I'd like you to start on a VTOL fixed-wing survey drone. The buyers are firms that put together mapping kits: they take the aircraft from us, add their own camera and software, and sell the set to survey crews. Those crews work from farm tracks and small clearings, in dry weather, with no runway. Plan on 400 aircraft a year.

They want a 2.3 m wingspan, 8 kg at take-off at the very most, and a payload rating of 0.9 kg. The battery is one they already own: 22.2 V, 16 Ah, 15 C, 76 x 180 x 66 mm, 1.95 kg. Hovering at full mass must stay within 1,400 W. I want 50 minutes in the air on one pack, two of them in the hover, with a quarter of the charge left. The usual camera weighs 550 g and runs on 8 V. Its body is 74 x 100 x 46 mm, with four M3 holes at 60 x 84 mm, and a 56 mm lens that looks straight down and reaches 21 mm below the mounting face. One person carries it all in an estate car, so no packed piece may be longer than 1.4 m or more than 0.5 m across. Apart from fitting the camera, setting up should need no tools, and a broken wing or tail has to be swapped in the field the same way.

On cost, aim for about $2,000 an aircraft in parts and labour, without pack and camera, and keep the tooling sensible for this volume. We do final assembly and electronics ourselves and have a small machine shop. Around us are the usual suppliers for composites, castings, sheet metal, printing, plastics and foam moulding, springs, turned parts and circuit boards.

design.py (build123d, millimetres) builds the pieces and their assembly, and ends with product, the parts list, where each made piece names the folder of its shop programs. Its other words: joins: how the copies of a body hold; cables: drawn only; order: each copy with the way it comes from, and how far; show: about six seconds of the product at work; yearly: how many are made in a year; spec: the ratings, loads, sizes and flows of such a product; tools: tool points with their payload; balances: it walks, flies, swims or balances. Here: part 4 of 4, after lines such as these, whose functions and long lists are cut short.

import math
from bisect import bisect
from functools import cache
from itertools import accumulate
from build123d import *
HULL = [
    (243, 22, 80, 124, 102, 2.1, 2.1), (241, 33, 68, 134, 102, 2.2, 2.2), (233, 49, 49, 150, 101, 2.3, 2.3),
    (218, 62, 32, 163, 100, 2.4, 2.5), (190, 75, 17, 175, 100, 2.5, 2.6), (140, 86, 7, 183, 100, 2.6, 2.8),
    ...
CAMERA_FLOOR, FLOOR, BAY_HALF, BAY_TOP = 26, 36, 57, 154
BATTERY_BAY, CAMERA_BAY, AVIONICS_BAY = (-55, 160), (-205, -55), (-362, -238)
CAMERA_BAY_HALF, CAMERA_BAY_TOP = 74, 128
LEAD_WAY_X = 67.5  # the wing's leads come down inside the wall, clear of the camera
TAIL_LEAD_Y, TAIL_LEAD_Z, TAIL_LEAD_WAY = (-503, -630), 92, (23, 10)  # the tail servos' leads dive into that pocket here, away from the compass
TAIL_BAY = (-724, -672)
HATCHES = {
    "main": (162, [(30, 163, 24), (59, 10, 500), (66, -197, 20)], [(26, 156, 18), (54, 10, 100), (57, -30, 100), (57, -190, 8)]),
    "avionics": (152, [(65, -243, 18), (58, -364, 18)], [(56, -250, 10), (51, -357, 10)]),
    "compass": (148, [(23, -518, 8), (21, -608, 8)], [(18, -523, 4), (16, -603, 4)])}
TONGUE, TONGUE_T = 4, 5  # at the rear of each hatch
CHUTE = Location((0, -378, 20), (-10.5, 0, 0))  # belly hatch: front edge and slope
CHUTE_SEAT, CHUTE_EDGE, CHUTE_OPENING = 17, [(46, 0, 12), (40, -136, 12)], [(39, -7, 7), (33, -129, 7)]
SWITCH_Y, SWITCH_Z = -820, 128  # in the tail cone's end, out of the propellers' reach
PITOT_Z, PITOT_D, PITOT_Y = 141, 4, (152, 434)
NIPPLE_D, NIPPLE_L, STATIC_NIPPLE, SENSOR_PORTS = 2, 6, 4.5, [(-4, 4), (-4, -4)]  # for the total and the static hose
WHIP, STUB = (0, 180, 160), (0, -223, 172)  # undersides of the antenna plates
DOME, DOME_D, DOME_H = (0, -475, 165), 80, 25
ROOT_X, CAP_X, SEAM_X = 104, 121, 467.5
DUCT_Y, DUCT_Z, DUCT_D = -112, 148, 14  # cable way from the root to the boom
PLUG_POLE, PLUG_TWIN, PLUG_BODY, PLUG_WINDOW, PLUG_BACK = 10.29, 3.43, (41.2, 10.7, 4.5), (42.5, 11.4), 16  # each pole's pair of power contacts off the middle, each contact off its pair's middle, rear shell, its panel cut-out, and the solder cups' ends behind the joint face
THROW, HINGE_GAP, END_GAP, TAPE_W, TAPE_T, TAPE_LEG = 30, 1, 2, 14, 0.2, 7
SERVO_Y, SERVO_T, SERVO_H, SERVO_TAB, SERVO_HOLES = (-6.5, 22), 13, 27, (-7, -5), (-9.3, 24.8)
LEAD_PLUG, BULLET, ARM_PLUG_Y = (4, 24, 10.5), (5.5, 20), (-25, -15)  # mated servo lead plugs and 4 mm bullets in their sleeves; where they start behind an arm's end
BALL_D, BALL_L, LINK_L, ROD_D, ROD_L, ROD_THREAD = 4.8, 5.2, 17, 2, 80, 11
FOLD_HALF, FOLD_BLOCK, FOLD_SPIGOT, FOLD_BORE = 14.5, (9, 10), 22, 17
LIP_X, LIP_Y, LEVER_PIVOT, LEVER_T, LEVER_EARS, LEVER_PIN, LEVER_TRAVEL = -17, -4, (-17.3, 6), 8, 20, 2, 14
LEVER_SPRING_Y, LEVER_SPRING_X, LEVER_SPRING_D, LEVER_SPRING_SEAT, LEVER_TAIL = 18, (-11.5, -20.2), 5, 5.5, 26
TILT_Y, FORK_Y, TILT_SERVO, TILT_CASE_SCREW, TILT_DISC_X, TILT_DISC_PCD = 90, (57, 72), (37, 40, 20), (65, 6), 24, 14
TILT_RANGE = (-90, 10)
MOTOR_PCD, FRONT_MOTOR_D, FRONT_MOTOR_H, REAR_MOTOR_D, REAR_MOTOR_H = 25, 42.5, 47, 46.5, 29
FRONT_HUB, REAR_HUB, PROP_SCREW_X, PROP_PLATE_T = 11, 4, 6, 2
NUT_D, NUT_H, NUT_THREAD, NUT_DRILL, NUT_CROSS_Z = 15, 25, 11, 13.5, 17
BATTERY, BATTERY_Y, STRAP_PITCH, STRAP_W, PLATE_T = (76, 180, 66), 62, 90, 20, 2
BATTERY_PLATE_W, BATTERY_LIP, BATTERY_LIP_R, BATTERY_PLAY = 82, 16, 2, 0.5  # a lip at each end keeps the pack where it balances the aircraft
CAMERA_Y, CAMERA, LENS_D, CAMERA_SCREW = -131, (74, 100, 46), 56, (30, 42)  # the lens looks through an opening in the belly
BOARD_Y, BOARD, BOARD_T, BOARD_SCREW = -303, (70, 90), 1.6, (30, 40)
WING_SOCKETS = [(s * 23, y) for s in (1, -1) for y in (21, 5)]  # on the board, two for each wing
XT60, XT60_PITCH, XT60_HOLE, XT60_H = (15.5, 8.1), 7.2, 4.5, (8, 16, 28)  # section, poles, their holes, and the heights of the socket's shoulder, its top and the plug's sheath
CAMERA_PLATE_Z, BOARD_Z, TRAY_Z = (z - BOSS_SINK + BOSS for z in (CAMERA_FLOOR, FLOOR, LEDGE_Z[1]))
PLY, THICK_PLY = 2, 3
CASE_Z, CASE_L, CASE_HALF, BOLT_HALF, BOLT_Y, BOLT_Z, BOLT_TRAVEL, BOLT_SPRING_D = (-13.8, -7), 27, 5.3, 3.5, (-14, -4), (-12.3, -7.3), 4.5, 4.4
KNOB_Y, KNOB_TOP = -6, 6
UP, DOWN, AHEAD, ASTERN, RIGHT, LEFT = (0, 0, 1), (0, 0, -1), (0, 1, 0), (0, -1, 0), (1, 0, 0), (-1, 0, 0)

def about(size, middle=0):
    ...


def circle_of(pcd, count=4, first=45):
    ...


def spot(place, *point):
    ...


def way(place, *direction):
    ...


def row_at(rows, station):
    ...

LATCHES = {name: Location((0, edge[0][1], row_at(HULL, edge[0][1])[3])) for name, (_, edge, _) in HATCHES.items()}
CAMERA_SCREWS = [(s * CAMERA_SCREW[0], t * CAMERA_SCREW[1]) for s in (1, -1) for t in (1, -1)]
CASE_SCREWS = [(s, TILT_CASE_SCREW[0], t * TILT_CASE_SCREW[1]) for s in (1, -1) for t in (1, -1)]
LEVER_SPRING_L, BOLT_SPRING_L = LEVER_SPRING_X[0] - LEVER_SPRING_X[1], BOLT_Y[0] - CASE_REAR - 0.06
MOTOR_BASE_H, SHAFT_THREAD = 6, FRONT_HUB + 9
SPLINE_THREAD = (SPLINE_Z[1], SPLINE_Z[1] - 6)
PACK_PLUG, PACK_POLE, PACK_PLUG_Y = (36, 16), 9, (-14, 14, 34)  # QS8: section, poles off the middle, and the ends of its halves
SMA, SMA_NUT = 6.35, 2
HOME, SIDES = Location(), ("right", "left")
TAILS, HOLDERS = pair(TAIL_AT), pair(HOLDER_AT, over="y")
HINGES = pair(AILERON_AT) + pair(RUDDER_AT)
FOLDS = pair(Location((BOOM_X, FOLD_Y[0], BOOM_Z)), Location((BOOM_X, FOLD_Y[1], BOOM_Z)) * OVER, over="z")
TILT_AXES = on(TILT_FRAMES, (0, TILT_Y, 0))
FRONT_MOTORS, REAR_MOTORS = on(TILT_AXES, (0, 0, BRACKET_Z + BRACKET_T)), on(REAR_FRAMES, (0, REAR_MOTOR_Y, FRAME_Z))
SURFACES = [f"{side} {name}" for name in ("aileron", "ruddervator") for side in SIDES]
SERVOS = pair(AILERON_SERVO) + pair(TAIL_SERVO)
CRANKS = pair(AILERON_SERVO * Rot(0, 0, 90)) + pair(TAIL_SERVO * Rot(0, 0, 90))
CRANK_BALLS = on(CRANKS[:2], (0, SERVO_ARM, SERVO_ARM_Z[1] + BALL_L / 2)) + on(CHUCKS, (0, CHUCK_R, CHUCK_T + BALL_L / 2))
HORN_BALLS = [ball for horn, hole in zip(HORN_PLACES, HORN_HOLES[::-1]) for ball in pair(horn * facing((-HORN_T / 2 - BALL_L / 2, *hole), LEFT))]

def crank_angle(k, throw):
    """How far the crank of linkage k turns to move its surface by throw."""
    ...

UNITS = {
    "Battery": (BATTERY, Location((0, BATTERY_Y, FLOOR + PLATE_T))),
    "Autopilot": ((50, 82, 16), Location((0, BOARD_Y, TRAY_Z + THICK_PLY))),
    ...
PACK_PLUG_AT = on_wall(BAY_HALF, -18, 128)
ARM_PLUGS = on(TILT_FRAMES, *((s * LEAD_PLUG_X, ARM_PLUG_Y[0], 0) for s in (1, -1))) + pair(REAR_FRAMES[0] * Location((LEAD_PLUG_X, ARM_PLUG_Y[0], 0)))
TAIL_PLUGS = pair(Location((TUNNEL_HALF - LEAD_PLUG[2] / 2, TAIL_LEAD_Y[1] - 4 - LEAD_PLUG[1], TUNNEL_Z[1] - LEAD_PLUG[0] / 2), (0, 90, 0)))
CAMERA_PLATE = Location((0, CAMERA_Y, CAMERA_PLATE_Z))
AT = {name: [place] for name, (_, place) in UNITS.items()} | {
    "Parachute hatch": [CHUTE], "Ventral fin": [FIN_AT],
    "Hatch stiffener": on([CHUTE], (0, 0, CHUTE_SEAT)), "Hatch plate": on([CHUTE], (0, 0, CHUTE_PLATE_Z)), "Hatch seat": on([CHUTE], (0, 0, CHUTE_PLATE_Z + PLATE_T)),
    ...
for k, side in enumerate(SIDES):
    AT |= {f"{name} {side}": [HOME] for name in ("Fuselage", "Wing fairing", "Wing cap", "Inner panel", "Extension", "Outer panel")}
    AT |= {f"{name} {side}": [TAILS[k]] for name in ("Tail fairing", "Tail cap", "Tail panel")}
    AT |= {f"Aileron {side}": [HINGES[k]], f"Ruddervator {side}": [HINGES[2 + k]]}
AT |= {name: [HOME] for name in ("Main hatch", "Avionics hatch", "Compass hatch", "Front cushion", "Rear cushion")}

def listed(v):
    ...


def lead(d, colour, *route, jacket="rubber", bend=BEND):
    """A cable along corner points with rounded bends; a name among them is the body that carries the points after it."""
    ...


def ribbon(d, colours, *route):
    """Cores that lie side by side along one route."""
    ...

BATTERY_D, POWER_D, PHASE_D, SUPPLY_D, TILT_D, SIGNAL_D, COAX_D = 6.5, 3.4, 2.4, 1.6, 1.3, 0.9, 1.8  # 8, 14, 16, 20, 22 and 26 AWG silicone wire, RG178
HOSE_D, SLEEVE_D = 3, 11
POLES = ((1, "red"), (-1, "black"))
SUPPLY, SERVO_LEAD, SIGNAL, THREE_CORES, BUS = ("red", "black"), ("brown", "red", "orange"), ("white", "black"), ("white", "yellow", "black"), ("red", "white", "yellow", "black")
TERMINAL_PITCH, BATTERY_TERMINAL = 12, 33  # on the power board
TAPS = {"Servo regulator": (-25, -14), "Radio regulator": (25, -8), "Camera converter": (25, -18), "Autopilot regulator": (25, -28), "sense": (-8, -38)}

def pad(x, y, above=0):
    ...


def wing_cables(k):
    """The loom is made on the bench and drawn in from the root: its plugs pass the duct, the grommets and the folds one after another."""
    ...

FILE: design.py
def fuselage_cables():
    """All that passes the camera and the battery lies along the walls, so that both lift out."""
    pilot_z, front, rear = TRAY_Z + THICK_PLY + 8, BOARD_Y + 41, BOARD_Y - 41
    pack_top, power_x, signal_x, bay_end = FLOOR + PLATE_T + BATTERY[2], LEAD_WAY_X - 3, LEAD_WAY_X - 8, CAMERA_BAY[0] + 9
    half, socket_x, cables = POWER_D / 2 + 0.1, ROOT_X - PLUG_BACK, []
    (_, length, _), meter = UNITS["Current sensor"]
    sensor_out, sensor_in = about(length, meter.position.Y)
    for pole, colour in POLES:
        (plug_x, plug_end, z), x = spot(PACK_PLUG_AT, pole * PACK_POLE, PACK_PLUG_Y[2], PACK_PLUG[1] / 2), pole * TERMINAL_PITCH / 2
        low, socket_end = 90 + 3.5 * pole, plug_end + PACK_PLUG_Y[0] - PACK_PLUG_Y[2]
        cables += [lead(BATTERY_D, colour, (20 - 5 * pole, 136, pack_top), (20 - 5 * pole, 126, z), (30, 85, z), (plug_x, 34, z), (plug_x, plug_end, z)),
                   lead(BATTERY_D, colour, (plug_x, socket_end, z), (plug_x, -46, z), (57, -88, low), (57, sensor_in, low)),
                   lead(BATTERY_D, colour, (57, sensor_out, low), (57, bay_end + 10, low), (x, -232, low - 6), (x, BOARD_Y + BATTERY_TERMINAL, low - 6), pad(x, BATTERY_TERMINAL))]
        for (socket_at, socket_y), twin in zip(WING_SOCKETS, (1, -1) * 2):  # a contact for each lead, as in the wing
            s, plug_at, arch = math.copysign(1, socket_at), socket_at + pole * XT60_PITCH / 2, 93 - 3 * twin
            x, y, z = s * power_x, DUCT_Y + pole * PLUG_POLE + twin * PLUG_TWIN, 106 - 2 * half * pole - half * twin
            cables.append(lead(POWER_D, colour, (s * socket_x, y, DUCT_Z), (x, y, DUCT_Z), (x, y, z), (x, bay_end, z), (plug_at, -244, arch), (plug_at, BOARD_Y + socket_y, arch), pad(plug_at, socket_y, XT60_H[2])))
    for s in (1, -1):
        loom = lambda dy, dz: [(s * socket_x, DUCT_Y + dy, DUCT_Z), (s * signal_x, DUCT_Y + dy, DUCT_Z), (s * signal_x, DUCT_Y + dy, 118 - dz), (s * signal_x, bay_end, 118 - dz), (s * 18, -236, pilot_z - dz), (s * 18, front, pilot_z - dz)]
        x, (dive, rise), plug = s * 8, TAIL_LEAD_Y, TAIL_PLUGS[s < 0]
        cables += [*ribbon(SIGNAL_D, ("white", "yellow", "orange", "blue"), *loom(-0.9, 0)), lead(SUPPLY_D, "red", *loom(2, 3.5)),
                   *ribbon(SIGNAL_D, SERVO_LEAD, (x, rear, pilot_z), (x, dive, pilot_z), (x, dive, TAIL_LEAD_Z), (x, rise, TAIL_LEAD_Z), (x, rise, plug.position.Z), spot(plug, 0, LEAD_PLUG[1], 0)),
                   *ribbon(SIGNAL_D, SERVO_LEAD, plug.position, (x, TAIL_BAY[1] - 4, plug.position.Z - 2), spot(SERVOS[2 + (s < 0)], 0, SERVO_Y[1], 4 - SERVO_H))]
    for name, (x, y) in TAPS.items():
        if name in UNITS:
            size, place = UNITS[name]
            end = spot(place, 0, 0, size[2])
            cables += ribbon(SUPPLY_D, SUPPLY, pad(x, y), (x, BOARD_Y + y, end.Z), (end.X - math.copysign(6, x), end.Y, end.Z), end)
    past_tray = lambda wall, x, y, z: [(wall, y, z), (x, y, z), (x, y, pilot_z), (math.copysign(25, x), y, pilot_z)]
    (width, _, depth), sensor = UNITS["Airspeed sensor"]
    socket, survey_x, camera_end = spot(sensor, -width / 2, 0, depth / 2), CAMERA_BAY_HALF - 9, CAMERA_Y - CAMERA[1] / 2
    for d, colours, *route in (
            (PHASE_D, SUPPLY, *past_tray(-44, -34, -320, 80)),  # 5.5 V to the servo rail
            (SUPPLY_D, SUPPLY, *past_tray(49, 33, -324, 86)),  # 5 V to the autopilot
            (SIGNAL_D, SIGNAL, pad(*TAPS["sense"]), pad(*TAPS["sense"], 20), (-8, rear - 13, 85), (-14, rear - 13, pilot_z), (-14, rear, pilot_z)),
            (SIGNAL_D, THREE_CORES, (70, sensor_out, 90), (70, -182, 90), (70, -182, 114), (54, -202, 123), (22, -238, pilot_z - 6), (22, front, pilot_z - 6)),  # the pack's current
            (SUPPLY_D, SUPPLY, (53, -270, 82), (53, -256, 82), (40, -234, 72), (-40, -222, 72), (-57, bay_end, 76), (-57, -75, 100), (-51, -52, 104), (-51, -40, 104)),  # 5 V to the radio
            (SUPPLY_D, SUPPLY, (53, -305, 60), (53, -256, 60), (30, -240, 60), (20, -200, 60), (20, camera_end, 60)),  # 8 V to the camera
            (SIGNAL_D, SIGNAL, (10, front, pilot_z - 4), (10, -200, pilot_z - 4), (14, -192, 72), (14, camera_end, 72)),  # shutter
            (SIGNAL_D, SIGNAL, (CAMERA[0] / 2, -150, 70), (survey_x, -150, 70)),  # the hot shoe marks the time of each exposure
            (SIGNAL_D, THREE_CORES, (-10, front, pilot_z), (-10, -230, pilot_z), (-55, bay_end, 112), (-55, -75, 112), (-51, -52, 120), (-51, -40, 120)),  # telemetry, both ways
            (SIGNAL_D, BUS, (-4, front, pilot_z), (-4, -226, pilot_z), (-55, bay_end, 92), (-54, 14, 92), (-46, 100, socket.Z), (-42, socket.Y, socket.Z), socket),  # airspeed, I2C
            (SIGNAL_D, SERVO_LEAD, (-25, -296, pilot_z + 3), (-51, -296, pilot_z + 3)),  # receiver, S.BUS
            (SIGNAL_D, THREE_CORES, (-4, rear, pilot_z + 2), (-4, -526, pilot_z + 2), (-13.5, -538, pilot_z + 2), (-13.5, -584, pilot_z + 2), (0, -600, pilot_z + 2), (0, -780, pilot_z + 2),
             (0, SWITCH_Y + 24, SWITCH_Z)),  # safety switch and its lamp, beside the compass
            (SIGNAL_D, BUS, (0, rear, pilot_z + 2), (0, DOME[1], pilot_z + 2), DOME),  # satellite receiver, serial
            (SIGNAL_D, BUS, (4, rear, pilot_z - 2), (4, -548, pilot_z - 2)),  # compass, I2C
            (SIGNAL_D, BUS, (4, front, pilot_z), (4, -226, pilot_z), (56, bay_end - 8, 76), (56, -170, 76), (survey_x, -170, 76))):  # survey receiver, serial
        cables += ribbon(d, colours, *route)
    for port, drop in zip(SENSOR_PORTS, (0, STATIC_NIPPLE)):  # total and static pressure; the hoses are pushed over the nipples
        end, z = spot(sensor, *port, depth + NIPPLE_L), PITOT_Z - drop
        cables.append(lead(HOSE_D, "white", (0, PITOT_Y[0] - NIPPLE_L, z), (0, 126, z), (end.X, 126, end.Z), end))
    return cables + [
        lead(COAX_D, "black", (0, STUB[1] + 7, STUB[2] - 5), (0, STUB[1] + 13.5, STUB[2] - 5), (0, STUB[1] + 13.5, 124), (20, -205, 70), (56, bay_end, 60), (56, -170, 60), (survey_x, -170, 60)),
        lead(COAX_D, "black", (0, WHIP[1] - 7, WHIP[2] - 5), (0, 156, WHIP[2] - 5), (-12, 140, 147), (-43, 134, 145), (-51, 30, 112), (-51, 10, 112))]


# ---------------------------------------------------------------- the product

def named(name, *numbers):
    return [f"{name}-{n}" for n in numbers or range(1, len(AT[name]) + 1)]


def share(name, k, count, first=0, each=None):
    """The copies of a piece that belong to the k-th of count equal sets."""
    each = each or len(AT[name]) // count
    return named(name, *range(first + k * each + 1, first + (k + 1) * each + 1))


def place_of(copy):
    name, _, number = copy.rpartition("-")
    return AT[name][int(number) - 1]


def put(what, source=None, travel=30, **more):
    return {"put": [what] if isinstance(what, str) else what, **({"from": listed(source), "travel": travel} if source else {}), **more}


def fit(what, axis=UP, travel=15):
    """Steps that bring copies in along one of their own axes."""
    steps = {}
    for copy in [what] if isinstance(what, str) else what:
        steps.setdefault(tuple(listed(way(place_of(copy), *axis))), []).append(copy)
    return [put(group, source, travel) for source, group in steps.items()]


def group(name, steps, source, travel, **more):
    return [{"group": name, "steps": steps}, put(f"@{name}", source, travel, **more)]


def root_latch(kind, k):
    """Copies for the hooks of one side: two at the wing, one at the tail."""
    per = len(AT[kind]) // 6
    own = share(kind, k, 2)
    return own[:2 * per], own[2 * per:]


def hook_steps(k, tail):
    hooks, screws, nuts = (root_latch(kind, k)[tail] for kind in ("Latch hook", "Hook screw", "Hook nut"))
    return [*fit(hooks, LEFT, 60), *fit(screws), *fit(nuts, travel=4)]

def linkage_steps(n, source):
    balls, sockets = named("Link ball", n + 1, n + 5), named("Link socket", n + 1, n + 5)
    ends = [step for ball, socket in zip(balls, sockets) for step in [put([socket, ball], way(place_of(socket), *LEFT), 14)]]
    return [*group(f"{SURFACES[n]} rod", [put(f"Push rod-{n + 1}"), *ends], source, 25), *fit(named("Link screw", n + 1, n + 5), travel=11), *fit(named("Link nut", n + 1, n + 5), travel=3)]


def surface_steps(n, foam, tape):
    steps = [put(foam), *fit(f"Horn plate-{n + 1}", DOWN), *fit(f"Horn-{n + 1}"), *fit(share("Horn screw", n, 4))]
    return [put(tape, way(HINGES[n], *ASTERN), 20), *group(SURFACES[n], steps, way(HINGES[n], *ASTERN), 30)]


def half_steps(k):
    side, n, out, inward = SIDES[k], k + 1, (RIGHT, LEFT)[k], (LEFT, RIGHT)[k]
    wing = [put(f"Wing fairing {side}-1"), *fit(root_latch("Latch keeper", k)[0], travel=30), *fit(root_latch("Keeper screw", k)[0])]
    return [put(f"Fuselage {side}-1"), put([f"Doubler-{n}", f"Longeron-{n}"], inward, 60), put(f"Lead connector-{len(ARM_PLUGS) + 2 + n}", inward, 15), *group(f"{side} wing fairing", wing, out, 35)]


def root_steps(k):
    """On the closed fuselage; servo and socket go in from outside, and come out again that way."""
    side, n = SIDES[k], k + 1
    span = way(TAILS[k], *(RIGHT, LEFT)[k])
    tail = [put(f"Tail fairing {side}-1"), *fit(root_latch("Latch keeper", k)[1]), *fit(root_latch("Keeper screw", k)[1])]
    return [*group(f"{side} tail fairing", tail, span, 40), put([f"Tail servo-{n}", f"Tail servo spline-{n}"], span, 40), *fit(share("Tail servo screw", k, 2), travel=25), *fit(f"Tail servo disc-{n}"), *fit(f"Spline screw-{n}"),
            *fit(f"Wing socket-{n}", DOWN, 20), *fit(share("Connector screw", k, 4))]


def arm_plugs(k, rear):
    return [*share("Bullet connector", k + 2 * rear, 4), *(named("Lead connector", 5 + k) if rear else share("Lead connector", k, 2, each=2))]


def arm_steps(k, rear):
    side, n, f = SIDES[k], k + 1, 2 * k + rear
    name, outward = f"{side} {'rear' if rear else 'front'}", way(FOLDS[f], *AHEAD)
    m = k + 2 * rear
    if rear:
        frame = [put(f"Rear frame-{n}"), *fit(f"Rear phase bush-{n}"), put([f"Rear stator-{n}", f"Rear rotor-{n}"], UP), *fit(share("Motor screw", m, 4), travel=30),
                 *group(f"{name} cover", [put(f"Rear cover-{n}"), *fit(f"Thermal pad-{m + 1}"), *fit(f"Speed controller-{m + 1}")], DOWN, 20), *fit(share("Frame screw", m, 4))]
    else:
        bracket = [put(f"Tilt bracket-{n}"), put([f"Front stator-{n}", f"Front rotor {side}-1"], UP), *fit(share("Motor screw", m, 4), travel=35)]
        frame = [put(f"Tilt frame-{n}"), *fit(f"Phase bush-{n}"), *fit(f"Thermal pad-{n}", travel=25), *fit(f"Speed controller-{n}", travel=25), put([f"Tilt servo-{n}", f"Tilt servo output-{n}"], AHEAD, 20),
                 *fit(share("Case screw", k, 2)), *fit(f"Tilt cover-{n}"), *fit(share("Frame screw", m, 4)), *group(f"{name} bracket", bracket, UP, 30), *fit(share("Disc screw", k, 2))]
    arm = [put(f"Fold head-{f + 1}"), put(f"{'Rear' if rear else 'Front'} arm-{n}", outward), *fit(share("Arm rivet", f, 4)), put(arm_plugs(k, rear), outward), *group(f"{name} frame", frame, outward, 35), *fit(f"Collar screw-{m + 1}")]
    return [*group(f"{name} arm", arm, outward, 20), *fit(f"Fold pin-{f + 1}", travel=30), *fit(f"Lever spring-{f + 1}"), *fit(f"Fold lever-{f + 1}", LEFT), *fit(f"Lever pin-{f + 1}", travel=30)]


def wing_steps(k):
    side, n, out, inward = SIDES[k], k + 1, (RIGHT, LEFT)[k], (LEFT, RIGHT)[k]
    cap = [put(f"Wing cap {side}-1"), *hook_steps(k, 0), *fit(f"Wing plug-{n}", DOWN, 20), *fit(share("Connector screw", k + 2, 4))]
    boom = [put(f"Boom-{n}"), *fit(share("Boom bush", k, 2)), *fit(share("Fold base", k, 2), AHEAD, 30), *fit(share("Boom rivet", k, 2))]
    holder = [put(f"Servo holder-{n}"), put([f"Aileron servo-{n}", f"Aileron servo arm-{n}"], way(HOLDERS[k], *DOWN), 25), *fit(f"Servo clamp-{n}", DOWN), *fit(share("Clamp screw", k, 2)),
              put(f"Servo cover-{n}", way(HOLDERS[k], *DOWN), 20), *fit(share("Servo cover screw", k, 2))]
    moulded = [put([f"{end} spar-{n}" for end in ("Front", "Rear", "Tip")]), put(f"Outer panel {side}-1", in_place="poured")]  # the beads are blown in round the spars and fused
    return [*moulded, put(f"Extension {side}-1", inward, 470), *group(f"{side} boom", boom, inward, 370), put(f"Inner panel {side}-1", inward, 345), *group(f"{side} wing cap", cap, inward, 160),
            *group(f"{side} servo holder", holder, way(HOLDERS[k], *DOWN), 25), put(f"Lead connector-{len(ARM_PLUGS) + n}", DOWN, 20),
            *surface_steps(k, f"Aileron {side}-1", f"Aileron tape-{n}"), *linkage_steps(k, DOWN), put(f"Boom saddle-{n}", UP), *arm_steps(k, 0), *arm_steps(k, 1)]


def tail_steps(k):
    side, n = SIDES[k], k + 1
    inward = way(TAILS[k], *(LEFT, RIGHT)[k])
    cap = [put(f"Tail cap {side}-1"), *hook_steps(k, 1), put(f"Chuck-{n}", inward, 30), put(f"Chuck clip-{n}", -inward, 5)]
    return [put([f"Front tail rod-{n}", f"Rear tail rod-{n}"]), put(f"Tail panel {side}-1", in_place="poured"), *group(f"{side} tail cap", cap, inward, 95),
            *surface_steps(k + 2, f"Ruddervator {side}-1", f"Ruddervator tape-{n}"), *linkage_steps(k + 2, way(TAILS[k], *UP))]


def on_bosses(i, name, steps, travel):
    """A plate goes into the closed fuselage with its four bosses screwed on, and so places them in their glue."""
    return group(name, [*steps, *fit(share("Screw boss", i, 3), DOWN), *fit(share("Plate screw", i, 3))], UP, travel)


def hatch_steps(i, name):
    rear = HATCHES[name][1][-1][1]
    dip = 25  # the bolt goes in nose first, under the bridge
    slant = (0, -math.cos(math.radians(dip)), math.sin(math.radians(dip)))
    bolt = put(f"Latch bolt-{i}", slant, 20, turn={"at": listed(spot(LATCHES[name], 0, -2, 2)), "axis": list(LEFT), "angle": dip})
    latch = [put(f"Latch case-{i}"), bolt, put(f"Bolt spring-{i}", UP, 10)]
    return group(f"{name} hatch", [put(f"{name.capitalize()} hatch-1"), *group(f"{name} latch", latch, DOWN, 40)], None, 0,
                 turn={"at": listed((0, rear, row_at(HULL, rear)[3])), "axis": list(RIGHT), "angle": 25}, path=[[0, 5, 2.3], [0, 0, 60]])  # the strike pushes its bolt back meanwhile


def order():
    right = half_steps(0) + [put(["Tail doubler-1", "Hatch seat-1", "Pitot tube-1", "Ventral fin-1", *named("Latch strike"), "Front tail joiner-1", "Rear tail joiner-1"], LEFT, 40)]
    for n in (1, 2):
        right += group(f"antenna mount {n}", [put(f"Antenna plate-{n}"), put(f"Antenna jack-{n}", DOWN), put(f"Jack nut-{n}", UP)], LEFT, 30)
    right += [put("Battery plate-1", LEFT, 60), put(["Autopilot regulator-1", "Radio regulator-1", "Camera converter-1", "Survey receiver-1"], LEFT, 70), put("Safety switch-1", ASTERN)]
    left = half_steps(1) + [put(["Servo regulator-1", "Radio-1", "Receiver-1", "Airspeed sensor-1"], RIGHT, 70)]
    belly = [put("Parachute hatch-1"), *fit("Hatch stiffener-1"), *fit(["Hatch plate-1", *named("Lock pin"), "Grommet-1"], DOWN, 25)]
    camera = [put("Camera plate-1"), put("Camera-1", UP), *fit(named("Camera screw"))]
    steps = [*right, *group("left half", left, LEFT, 120), put(["Front cross tube-1", "Rear cross tube-1"], RIGHT, 210), *root_steps(0), *root_steps(1), put(["Front cushion-1", "Rear cushion-1"], DOWN),
             *group("belly hatch", belly, way(CHUTE, 0, 0.5, -0.87), 60, turn={"at": listed(spot(CHUTE, 0, CHUTE_EDGE[1][1], CHUTE_SEAT - TONGUE_T)), "axis": list(LEFT), "angle": 12}), *fit("Hatch screw-1"),
             *on_bosses(1, "board", [put("Power board-1"), *fit(named("Board socket"))], 150), put(["Current sensor-1", "Battery socket-1"], path=[[-25, 0, 0], [0, 0, 120]]),  # these two hang on the board's pigtail
             put([*named("Board plug"), "Compass-1"], UP, 140), *on_bosses(2, "tray", [put("Autopilot tray-1")], 80), put("Autopilot-1", UP, 70),
             put(["Whip antenna-1", "Stub antenna-1", "Dome-1"], UP, 40)]
    for k, side in enumerate(SIDES):
        steps += group(f"{side} wing", wing_steps(k), (RIGHT, LEFT)[k], 110) + group(f"{side} tail", tail_steps(k), way(TAILS[k], *(RIGHT, LEFT)[k]), 40)
    lift, swing = 30, FLOOR + BATTERY_LIP + 8
    steps += [put("Battery-1", (0, -math.cos(math.radians(lift)), math.sin(math.radians(lift))), 260, turn={"at": [0, BATTERY_Y + BATTERY[1] / 2, swing], "axis": list(LEFT), "angle": lift}),
              put(named("Strap"), in_place="threaded"), *on_bosses(0, "payload", camera, 180), put("Battery plug-1", AHEAD, 12),
              put(["Front propeller CCW-1", "Front propeller CW-1", "Rear propeller CW-1", "Rear propeller CCW-1"], UP), put(["Propeller nut right-1", "Propeller nut left-1", *named("Propeller plate")], UP), *fit(named("Propeller screw"))]
    return steps + [step for i, name in enumerate(HATCHES, 1) for step in hatch_steps(i, name)]


def joins():
    glued = [("Fuselage right", other) for other in ("Fuselage left", "Tail doubler", "Hatch seat", "Pitot tube", "Ventral fin", "Front cushion", "Rear cushion", "Battery plate", "Dome", "Safety switch",
                                                     "Autopilot regulator", "Radio regulator", "Camera converter", "Survey receiver")]
    glued += [("Fuselage right", other) for other in ("Battery socket", "Current sensor")]  # by self-adhesive hook-and-loop tape: they come out with the board
    glued += [("Fuselage left", other) for other in ("Servo regulator", "Radio", "Receiver", "Airspeed sensor", "Tail doubler", "Ventral fin", "Battery plate")]
    glued += [("Parachute hatch", "Hatch stiffener"), ("Parachute hatch", "Hatch plate"), ("Tail doubler", "Compass"), ("Autopilot tray", "Autopilot")]
    found = [[f"{a}-1", f"{b}-1", "glue"] for a, b in glued] + [["Grommet-1", "Hatch stiffener-1", "press"]]
    found += [[a, b, "press"] for half in ("Battery", "Board") for a, b in zip(named(f"{half} plug"), named(f"{half} socket"))]  # held by their sprung contacts and pulled by hand
    found += [[c, "Power board-1", "solder"] for c in named("Board socket")]
    found += [[c, "Fuselage right-1", "glue"] for c in named("Antenna plate") + named("Latch strike")] + [[c, "Parachute hatch-1", "glue"] for c in named("Lock pin")]
    found += [[c, f"Fuselage {SIDES[place_of(c).position.X < 0]}-1", "glue"] for c in named("Screw boss")]
    found += [[c, other, "tie"] for c in named("Strap") for other in ("Battery-1", "Battery plate-1")]  # drawn tight and closed by hook and loop
    found += [[f"Latch case-{i}", f"{name.capitalize()} hatch-1", "glue"] for i, name in enumerate(HATCHES, 1)]
    for k, side in enumerate(SIDES):
        one = lambda name: f"{name} {side}-1" if f"{name} {side}" in AT else f"{name}-{k + 1}" if len(AT[name]) > 1 else f"{name}-1"
        found += [[one(a), one(b), "glue"] for a, b in (
            ("Fuselage", "Doubler"), ("Fuselage", "Longeron"), ("Fuselage", "Wing fairing"), ("Fuselage", "Tail fairing"),
            *((piece, cross) for piece in ("Fuselage", "Doubler", "Wing fairing") for cross in ("Front cross tube", "Rear cross tube")),
            ("Wing cap", "Inner panel"), ("Inner panel", "Boom"), ("Boom", "Extension"), ("Extension", "Outer panel"), ("Boom", "Boom saddle"),
            *((piece, spar) for piece in ("Wing cap", "Inner panel", "Boom", "Extension") for spar in ("Front spar", "Rear spar")), ("Outer panel", "Servo holder"),
            ("Outer panel", "Aileron tape"), ("Aileron", "Aileron tape"), ("Tail cap", "Tail panel"), ("Tail cap", "Front tail rod"), ("Tail cap", "Rear tail rod"), ("Tail panel", "Ruddervator tape"), ("Ruddervator", "Ruddervator tape"))]
        found += [[one("Tail fairing"), one(f"{end} tail joiner"), "glue"] for end in ("Front", "Rear")]
        found += [[one("Outer panel"), one(f"{end} spar"), "overmould"] for end in ("Front", "Rear", "Tip")] + [[one("Tail panel"), one(f"{end} tail rod"), "overmould"] for end in ("Front", "Rear")]
        found += [[one(a), one(b), "clamp"] for a, b in (("Tilt frame", "Front arm"), ("Rear frame", "Rear arm"))]
        found += [[one("Chuck clip"), one("Chuck"), "press"]]  # its teeth bite into the journal
        found += [[f"Thermal pad-{k + 1}", one("Tilt frame"), "glue"], [f"Thermal pad-{k + 3}", one("Rear cover"), "glue"]]
    found += [[a, b, "snap"] for a, b in zip(named("Latch hook"), named("Latch keeper"))] + [[a, b, "glue"] for a, b in zip(named("Thermal pad"), named("Speed controller"))]
    for f in range(4):
        arm = f"{('Front', 'Rear')[f % 2]} arm-{f // 2 + 1}"
        found += [[f"Fold pin-{f + 1}", f"Fold base-{f + 1}", "press"], [f"Lever pin-{f + 1}", f"Fold head-{f + 1}", "press"],
                  [f"Fold base-{f + 1}", f"Boom-{f // 2 + 1}", "glue"], [f"Fold head-{f + 1}", arm, "glue"]]
    return found


def mechanism():
    """Bodies, joints and what goes with them."""
    parts = {key: [] for key in ("joints", "stops", "loops", "springs", "drives")}
    bodies = {"frame": []}  # hatches, wings and tail panels come off by their latches, but count as the frame

    def hinge(name, parent, place, axis, span=None, sign=1, **more):
        parts["joints"].append({"name": name, "type": "hinge", "on": parent, "moves": name, "at": listed(place.position), "axis": listed(way(place, *axis) * sign), **({"range": list(span)} if span else {}), **more})

    def drive(joint, by, rated, peak, speed):
        parts["drives"].append({"joint": joint, "by": by, "rated": rated, "peak": peak, "speed": speed, "brake": False})

    for f, fold in enumerate(FOLDS):
        k, rear = divmod(f, 2)
        n, m, name = k + 1, k + 2 * rear, f"{SIDES[k]} {('front', 'rear')[rear]}"
        arm, lever, rotor, tube_copy = f"{name} arm", f"{name} lever", f"{name} rotor", f"{('Front', 'Rear')[rear]} arm-{n}"
        bodies[arm] = [f"Fold head-{f + 1}", tube_copy, f"Lever pin-{f + 1}", f"Lever spring-{f + 1}", *share("Arm rivet", f, 4), f"Collar screw-{m + 1}", f"Thermal pad-{m + 1}", f"Speed controller-{m + 1}", *share("Frame screw", m, 4), *arm_plugs(k, rear)]
        bodies[lever] = [f"Fold lever-{f + 1}"]
        hinge(arm, "frame", fold * Location((FOLD_HALF, 0, 0)), DOWN, (0, 90), after={lever: LEVER_TRAVEL}, holds_by=[f"Fold lever-{f + 1}", f"Fold base-{f + 1}"])
        hinge(lever, arm, fold * Location((*LEVER_PIVOT, 0)), DOWN, (0, LEVER_TRAVEL))
        parts["stops"] += [{"joint": arm, "at": at, "between": [f"Fold head-{f + 1}", f"Fold base-{f + 1}"]} for at in (0, 90)]
        parts["springs"].append({"copy": f"Lever spring-{f + 1}", **{end: [body, listed(spot(fold, x, LEVER_SPRING_Y, 0))] for end, body, x in zip(("from", "to"), (arm, lever), LEVER_SPRING_X)}})
        if rear:
            bodies[arm] += [f"Rear frame-{n}", f"Rear cover-{n}", f"Rear phase bush-{n}", f"Rear stator-{n}", *share("Motor screw", m, 4)]
            bodies[rotor] = [f"Rear rotor-{n}", f"Rear propeller {('CW', 'CCW')[k]}-1", f"Propeller plate-{n}", *share("Propeller screw", k, 2)]
            hinge(rotor, arm, REAR_MOTORS[k], UP, sign=2 * k - 1)
            drive(rotor, [f"Rear stator-{n}", f"Rear rotor-{n}"], 0.55, 0.9, 48600)  # 470 rpm/V; its propeller takes 0.69 N m and 36 A at this speed
        else:
            tilt = f"{SIDES[k]} tilt"
            bodies[arm] += [f"Tilt frame-{n}", f"Tilt cover-{n}", f"Phase bush-{n}", f"Tilt servo-{n}", *share("Case screw", k, 2)]
            bodies[tilt] = [f"Tilt servo output-{n}", f"Tilt bracket-{n}", f"Front stator-{n}", *share("Disc screw", k, 2), *share("Motor screw", m, 4)]
            bodies[rotor] = [f"Front rotor {SIDES[k]}-1", f"Front propeller {('CCW', 'CW')[k]}-1", f"Propeller nut {SIDES[k]}-1"]
            hinge(tilt, arm, TILT_AXES[k], RIGHT, TILT_RANGE)
            hinge(rotor, tilt, FRONT_MOTORS[k], UP, sign=1 - 2 * k)
            drive(tilt, [f"Tilt servo-{n}", f"Tilt servo output-{n}"], 1.2, 2.45, 300)
            drive(rotor, [f"Front stator-{n}", f"Front rotor {SIDES[k]}-1"], 0.6, 0.9, 54000)  # 520 rpm/V; its propeller takes 0.87 N m and 49 A at this speed
    for i, name in enumerate(SURFACES):
        k, tail = i % 2, i >= 2
        crank, rod, sign = f"{name} crank", f"{name} rod", 1 - 2 * k
        servo = [f"Tail servo-{k + 1}", f"Tail servo spline-{k + 1}"] if tail else [f"Aileron servo-{k + 1}", f"Aileron servo arm-{k + 1}"]
        ball_set = lambda number: [f"{piece}-{number}" for piece in ("Link ball", "Link screw", "Link nut")]
        bodies[crank] = [servo[1], *ball_set(i + 1), *(f"{piece}-{k + 1}" for piece in ("Tail servo disc", "Spline screw", "Chuck", "Chuck clip") if tail)]
        bodies[rod] = [f"Push rod-{i + 1}", *named("Link socket", i + 1, i + 5)]
        bodies[name] = [f"{('Aileron', 'Ruddervator')[tail]} {SIDES[k]}-1", f"Horn-{i + 1}", f"Horn plate-{i + 1}", *share("Horn screw", i, 4), *ball_set(i + 5)]
        hinge(crank, "frame", CRANKS[i], UP, sorted(crank_angle(i - k, throw) for throw in (THROW, -THROW)), sign)
        parts["joints"].append({"name": rod, "type": "ball", "on": crank, "moves": rod, "at": listed(CRANK_BALLS[i].position), "axis": listed(way(AT["Link socket"][i], *UP)),
                                "range": {"tilt": [-10, 10], "lean": [-10, 10], "turn": [-60, 60]}})
        hinge(name, "frame", HINGES[i], RIGHT, (-THROW, THROW), flexes=f"{('Aileron', 'Ruddervator')[tail]} tape-{k + 1}")
        parts["loops"].append({"between": [rod, name], "type": "ball", "at": listed(HORN_BALLS[i].position), "axis": listed(way(HORN_BALLS[i], *UP))})
        drive(crank, servo, 0.15, 0.34, 430)
    for i, (name, place) in enumerate(LATCHES.items(), 1):
        bolt = f"{name} latch"
        bodies[bolt] = [f"Latch bolt-{i}"]
        parts["joints"].append({"name": bolt, "type": "slide", "on": "frame", "moves": bolt, "at": listed(spot(place, 0, KNOB_Y, sum(BOLT_Z) / 2)), "axis": list(ASTERN), "range": [0, BOLT_TRAVEL]})
        parts["stops"] += [{"joint": bolt, "at": at, "between": [f"Latch bolt-{i}", f"Latch case-{i}"]} for at in (0, BOLT_TRAVEL)]
        parts["springs"].append({"copy": f"Bolt spring-{i}", **{end: [body, listed(spot(place, 0, y, sum(BOLT_Z) / 2))] for end, body, y in (("from", "frame", BOLT_Y[0] - BOLT_SPRING_L), ("to", bolt, BOLT_Y[0]))}})
    return {"bodies": bodies, **parts}


def made(material, finish, *names, **more):
    return {name: {"folder": name.lower().replace(" ", "_"), "material": material, "finish": finish, **more} for name in names}


def handed(*names):
    return [f"{name} {side}" for name in names for side in SIDES]


def unit(what, grams, finish="black plastic", **more):
    return {"bought": what, "finish": finish, "grams": grams, **more}


def thread(d, pitch, start, end, male=False):
    return {"male": male, "d": d, "pitch": pitch, "from": listed(start), "to": listed(end)}


def tapped(d, pitch, centres, z):
    return [thread(d, pitch, (x, y, z[0]), (x, y, z[1])) for x, y in centres]


def carbon(what, grams):
    return unit(f"carbon fibre {what}", grams, "#1c1c1e plastic", material="carbon fibre")


FOAM, BLACK, ANODISED = "#dcdcdc plastic", "#1e1e1e plastic", "#1a1a1a anodised aluminium"
SMA_PITCH = 25.4 / 36
NUT_M6, SHAFT_M6 = thread(6, 1, (0, 0, 0), (0, 0, NUT_THREAD)), thread(6, 1, (0, 0, FRONT_MOTOR_H + SHAFT_THREAD), (0, 0, FRONT_MOTOR_H + FRONT_HUB - 3), True)
FRONT_MOTOR, REAR_MOTOR = "brushless outrunner motor 3520, 520 rpm/V, 22.2 V 1200 W", "brushless outrunner motor 4112, 470 rpm/V, 22.2 V 800 W"
TILT_UNIT, SERVO_UNIT = "double-shaft digital servo 25 kg cm, 4.8 to 6 V, with two discs", "metal-geared digital servo 3.5 kg cm, 4.8 to 6 V"

PIECES = {
    **made("foam", FOAM, *handed("Fuselage", "Inner panel", "Extension", "Outer panel", "Aileron", "Tail panel", "Ruddervator"), "Main hatch", "Avionics hatch", "Compass hatch", "Parachute hatch", "Ventral fin"),
    **made("foam", "#303030 plastic", "Front cushion", "Rear cushion"),
    **made("ABS", BLACK, *handed("Wing fairing", "Wing cap", "Tail fairing", "Tail cap"), "Boom saddle", "Servo holder", "Servo clamp", "Servo cover", "Horn plate", "Screw boss", "Lock pin", "Latch case",
           "Battery plate", "Hatch plate", "Antenna plate"), **made("ABS", FOAM, "Latch strike"),
    **made("PA6", BLACK, "Horn"), **made("acetal (POM)", BLACK, "Chuck", "Latch bolt"),
    **made("plywood", "plywood", "Doubler", "Tail doubler", "Camera plate", "Autopilot tray", "Hatch stiffener", "Hatch seat"),
    **made("aluminium 6061-T6", ANODISED, "Fold base", "Fold head", "Fold lever", "Tilt frame", "Rear frame"),
    # The left front rotor turns clockwise: its shaft and nut have a left-hand thread, which the propeller's drag tightens
    **made("aluminium 6061-T6", ANODISED, "Propeller nut right", threads=[NUT_M6]), **made("aluminium 6061-T6", ANODISED, "Propeller nut left", threads=[NUT_M6 | {"left": True}]),
    **made("aluminium 5052-H32", ANODISED, "Tilt cover", "Rear cover", "Tilt bracket", "Propeller plate"),
    **made("stainless spring steel 301", "stainless steel", "Latch hook", "Latch keeper"), **made("stainless steel 304", "stainless steel", "Lever spring", "Bolt spring"),
    **made("aluminium 6061-T4", "aluminium", "Front tail joiner", "Rear tail joiner"),
    **made("stainless steel 304", "stainless steel", "Push rod", threads=[thread(2, 0.4, (0, 0, z), (0, 0, z + ROD_THREAD), True) for z in (0, ROD_L - ROD_THREAD)]),
    **made("FR4", "green plastic", "Power board"),
    "Front cross tube": carbon("tube 14 x 12 x 206", 13), "Rear cross tube": carbon("tube 12 x 10 x 206", 11),
    "Front spar": carbon("tube 12 x 10 x 747, ground to 11.9", 40), "Rear spar": carbon("tube 10 x 8 x 582, ground to 9.9", 26), "Tip spar": carbon("rod 6 x 540", 24),
    "Front tail rod": carbon("rod 5 h8 x 126", 4), "Rear tail rod": carbon("rod 5 h8 x 292", 9), "Longeron": carbon("rod 4 x 252", 5),
    "Boom": carbon("square tube 25 x 25 x 1, cut and drilled", 44), "Front arm": carbon("tube 25 x 23 x 124, drilled", 15), "Rear arm": carbon("tube 25 x 23 x 160, drilled", 19),
    "Front stator": unit(FRONT_MOTOR, 118, ANODISED, threads=tapped(3, 0.5, circle_of(MOTOR_PCD), (0, MOTOR_BASE_H))),
    "Front rotor right": unit(FRONT_MOTOR, 89, ANODISED, threads=[SHAFT_M6]), "Front rotor left": unit(FRONT_MOTOR, 89, ANODISED, threads=[SHAFT_M6 | {"left": True}]),
    "Rear stator": unit(REAR_MOTOR, 102, ANODISED, threads=tapped(3, 0.5, circle_of(MOTOR_PCD), (0, MOTOR_BASE_H - 1))),
    "Rear rotor": unit(REAR_MOTOR, 75, ANODISED, threads=tapped(3, 0.5, [(PROP_SCREW_X, 0), (-PROP_SCREW_X, 0)], (REAR_MOTOR_H, REAR_MOTOR_H - 6))),
    **{f"Front propeller {hand}": unit(f"propeller 14 x 8.5 in {hand}, glass-filled nylon", 36, "#8c8e90 plastic") for hand in ("CW", "CCW")},
    **{f"Rear propeller {hand}": unit(f"propeller 15 x 5.5 in {hand}, carbon fibre", 28, "#101010 plastic") for hand in ("CW", "CCW")},
    "Speed controller": unit("brushless speed controller 6S 60 A", 42, "blue plastic"), "Thermal pad": unit("adhesive thermal pad 24 x 42 x 1", 2, "grey rubber", material="silicone"),
    "Tilt servo": unit(TILT_UNIT, 56, threads=[thread(2, 0.4, (s * TILT_SERVO[0] / 2, y - TILT_Y, z), (s * (TILT_SERVO[0] / 2 - 8), y - TILT_Y, z)) for s, y, z in CASE_SCREWS]),
    "Tilt servo output": unit(TILT_UNIT, 10, "aluminium", threads=[thread(2.5, 0.45, (s * TILT_DISC_X, y, z), (s * (TILT_DISC_X - 3.5), y, z)) for s in (1, -1) for y, z in circle_of(TILT_DISC_PCD)]),
    "Aileron servo": unit(f"{SERVO_UNIT}, with arm", 22), "Aileron servo arm": unit(f"{SERVO_UNIT}, with arm", 1, "white plastic"),
    "Tail servo": unit(SERVO_UNIT, 22), "Tail servo spline": unit(SERVO_UNIT, 1, "brass", threads=tapped(3, 0.5, [(0, 0)], SPLINE_THREAD)),
    "Tail servo disc": unit("servo disc horn, 25 teeth, 20 mm, four 2.5 mm holes on a 14 mm circle", 1, "white plastic", material="PA6"),
    "Chuck clip": unit("push-on retaining washer for a 3 mm shaft", 0.1, "blackened steel", material="spring steel", flexible=True),
    "Link ball": unit("ball link M2", 0.4, "brass", material="brass"), "Link socket": unit("ball link M2", 0.3, material="PA6", threads=[thread(2, 0.4, (LINK_L, 0, 0), (6, 0, 0))]),
    **{name: unit("glass-fibre hinge tape 14 mm, two strips back to back", 2, FOAM, material="PET", flexible=True) for name in ("Aileron tape", "Ruddervator tape")},
    "Battery": unit("lithium polymer battery 6S 22.2 V 16000 mAh 15 C with balance lead", 1950, "#3a3f48 plastic"),
    "Strap": unit("hook-and-loop battery strap 20 mm", 7, "black fabric", material="fabric"),
    "Battery socket": unit("QS8 connector 180 A, shrouded half with the pins", 18), "Battery plug": unit("QS8 anti-spark connector 180 A, the pack's half", 20),
    "Current sensor": unit("in-line Hall current sensor 200 A, 5 V, for 8 AWG leads", 22),
    "Board socket": unit("XT60 connector 60 A, female, for circuit boards", 3.5, "yellow plastic"), "Board plug": unit("XT60 connector 60 A, male, with sheath", 4, "yellow plastic"),
    # Plus has its socket on the loom and minus its pin, so that a controller plugs in one way only
    "Bullet connector": unit("4 mm bullet connector 70 A, pin and socket in heat-shrink sleeves", 3),
    "Lead connector": unit("keyed 3-pole servo lead connector, plug and socket with lock", 1),
    "Autopilot": unit("32-bit autopilot 5 V 2.5 W, 14 outputs", 40), "Servo regulator": unit("regulator 22.2 V to 5.5 V 10 A", 57, "blue plastic"),
    **{name: unit("regulator 22.2 V to 5 V 3 A", 11, "blue plastic") for name in ("Autopilot regulator", "Radio regulator")},
    "Camera converter": unit("dummy battery converter 12-26 V to 8 V 2 A", 15), "Radio": unit("telemetry radio 900 MHz 5 V", 35, "aluminium"), "Receiver": unit("radio control receiver 5 V", 8),
    "Survey receiver": unit("PPK satellite receiver 5 V", 35, "aluminium"), "Airspeed sensor": unit("differential airspeed sensor 5 V", 12), "Compass": unit("compass module 5 V", 6),
    "Pitot tube": unit("pitot-static probe 4 x 282 with two hose nipples", 16, "stainless steel", material="stainless steel 304"),
    "Dome": unit("satellite receiver dome 5 V", 55, "#161616 plastic"), "Safety switch": unit("safety push switch 5 V", 3),
    "Camera": unit("full-frame mapping camera with 35 mm lens, 8 V", 550, threads=tapped(3, 0.5, CAMERA_SCREWS, (0, 6))),
    # The power contacts are the high-conductivity size 8 with 8 AWG cups (80 A to UL 1977, as in Positronic's CBD series); the common ones bear 40 A
    **{f"Wing {half}": unit(f"D-sub 9W4 {half}, 4 high-current contacts 80 A and 5 signal contacts 7.5 A", 17, "zinc steel") for half in ("socket", "plug")},
    "Antenna jack": unit("SMA right-angle bulkhead jack", 4, "brass", threads=[thread(SMA, SMA_PITCH, (0, 0, 11), (0, 0, 1), True)]),
    "Jack nut": unit("SMA nut 1/4-36", 0.4, "brass", threads=tapped(SMA, SMA_PITCH, [(0, 0)], (0, SMA_NUT))),
    "Whip antenna": unit("whip antenna 900 MHz, SMA", 20, threads=tapped(SMA, SMA_PITCH, [(0, 0)], (0, 9))),
    "Stub antenna": unit("helical survey antenna, SMA", 19, threads=tapped(SMA, SMA_PITCH, [(0, 0)], (0, 9))),
    "Grommet": unit("grommet 17 x 6", 1.5, "black rubber", material="rubber"),
    **{name: unit(f"cable grommet {size}", 0.6, "black rubber", material="rubber") for name, size in (("Phase bush", "8 x 11 x 2"), ("Rear phase bush", "6 x 8 x 2.5"), ("Boom bush", "13 x 16 x 1"))},
    **{name: {"bought": "TAPPING 2.2x6.5", "finish": "blackened steel"} for name in ("Hatch screw", "Connector screw", "Keeper screw", "Clamp screw", "Servo cover screw", "Tail servo screw", "Horn screw")},
    # Screws that go into metal are set with medium thread locker, and the rivets are blind ones
    **{name: {"bought": size, "finish": "blackened steel"} for name, size in (
        ("Plate screw", "TAPPING 2.2x9.5"), ("Camera screw", "ISO7380 M3x8"), ("Link screw", "ISO4762 M2x10"), ("Hook screw", "ISO4762 M2x8"), ("Collar screw", "ISO4762 M3x10"), ("Frame screw", "ISO7380 M2.5x6"), ("Case screw", "ISO4762 M2x8"),
        ("Disc screw", "ISO7380 M2.5x5"), ("Motor screw", "ISO7380 M3x6"), ("Spline screw", "ISO7380 M3x6"), ("Propeller screw", "ISO7380 M3x10"), ("Boom rivet", "RIVET 3x4.5"), ("Arm rivet", "RIVET 3x4.5"))},
    **{name: {"bought": "ISO10511 M2"} for name in ("Link nut", "Hook nut")}, "Fold pin": {"bought": "ISO2338 3x28"}, "Lever pin": {"bought": "ISO2338 2x20"}}


def flight():
    """Rotors run up, the front pair swings forward, the surfaces steer, it returns to the hover, and the arms fold for the case."""
    rotors = lambda front, rear: {f"{side} {end} rotor": turns * 360 for side in SIDES for end, turns in (("front", front), ("rear", rear))}
    tilts = lambda right, left: {"right tilt": right, "left tilt": left}
    surfaces = lambda *angles: {f"{name} crank": angle for name, angle in zip(SURFACES, angles)}
    folds = lambda what, angle: {f"{side} {end} {what}": angle for side in SIDES for end in ("front", "rear")}
    moves = [(0.7, rotors(2, 2)), (0.6, rotors(4, 4) | tilts(10, -10)), (0.6, rotors(6, 6) | tilts(-35, -35)), (0.7, rotors(8, 7) | tilts(-90, -90)),
             (0.6, rotors(10, 7) | surfaces(34, -34, 38, 38)), (0.8, rotors(12, 7) | surfaces(-34, 34, -38, -38)), (1, rotors(15, 9) | tilts(0, 0) | surfaces(0, 0, 0, 0)),
             (0.2, folds("lever", LEVER_TRAVEL)), (0.7, folds("arm", 90)), (0.7, folds("arm", 0)), (0.2, folds("lever", 0))]
    return [{"move": move, "seconds": seconds, "steady": True} for seconds, move in moves]


product = {
    "name": "Tilt-rotor survey aircraft, 2.3 m",
    "yearly": 400,
    "pieces": PIECES,
    **mechanism(),
    "joins": joins(),
    # 22.2 V, 11 A in cruise, 60 A in the hover at 8 kg and 170 A at full throttle (49 A a front rotor, 36 A a rear one; the autopilot holds a full pack down to these speeds):
    # battery (240 A) -> QS8 (180 A, the hard cut) -> 8 AWG pigtail with the current sensor (200 A) -> power board -> two XT60 (49 A and 36 A) and two 14 AWG pairs a side -> wing connector (a contact of 80 A for each lead)
    # -> a 14 AWG pair and two bullets (70 A) to each 60 A controller -> three phase leads (14 AWG in front, 16 AWG behind). Every controller's and servo's lead ends in a plug beside it.
    # The motors' path has no fuse or cut-off, which would stop them in flight; the four taps are fused. The autopilot reads the pack's current and voltage, counts the charge used and returns with 25 % left.
    # 5.5 V 10 A: servo regulator -> autopilot's servo rail -> a 20 AWG core to each wing (tilt and aileron servo) and two leads to the tail servos.
    # The wing's five small contacts carry this supply and four signals; all returns join the rear motor's minus contact and reach the regulator by the board's XT30 tap. A stalled tilt servo keeps 5.1 V at full throttle.
    # 5 V 3 A: autopilot regulator -> autopilot, which feeds the receiver, dome, compass, survey receiver, airspeed sensor, current sensor and safety switch by their own leads.
    # 5 V 3 A: radio regulator -> radio, apart from the servos' ripple. 8 V 2 A: camera converter -> camera.
    # Outputs 5 and 6 drive the tilt servos and 9 to 12 the controllers, through the wing looms; the camera's hot shoe signals the survey receiver; the safety switch holds all motor outputs off. No brakes, no encoders.
    "cables": fuselage_cables() + wing_cables(0) + wing_cables(1),
    "order": order(),
    "tools": [{"on": "Camera plate-1", "at": listed(CAMERA_PLATE.position), "payload_kg": 0.9}],
    "balances": True,
    "show": flight(),
    # With the pack between its lips it balances at y = -90 in the hover and -87 in cruise, a tenth of the chord ahead of the neutral point.
    # The loads are what the arms are built for; a rear rotor gives 36 N at most, and holds 18 N in a still hover at 8 kg.
    "spec": {"grams": 8000, "size": [2300, None, None], "volts": 22.2, "watts": 1400,
             "loads": [{"on": f"{end} stator-1", "newtons": thrust, "way": list(UP), "at": listed(motors[0].position)} for end, thrust, motors in (("Front", 53, FRONT_MOTORS), ("Rear", 40, REAR_MOTORS))]}}
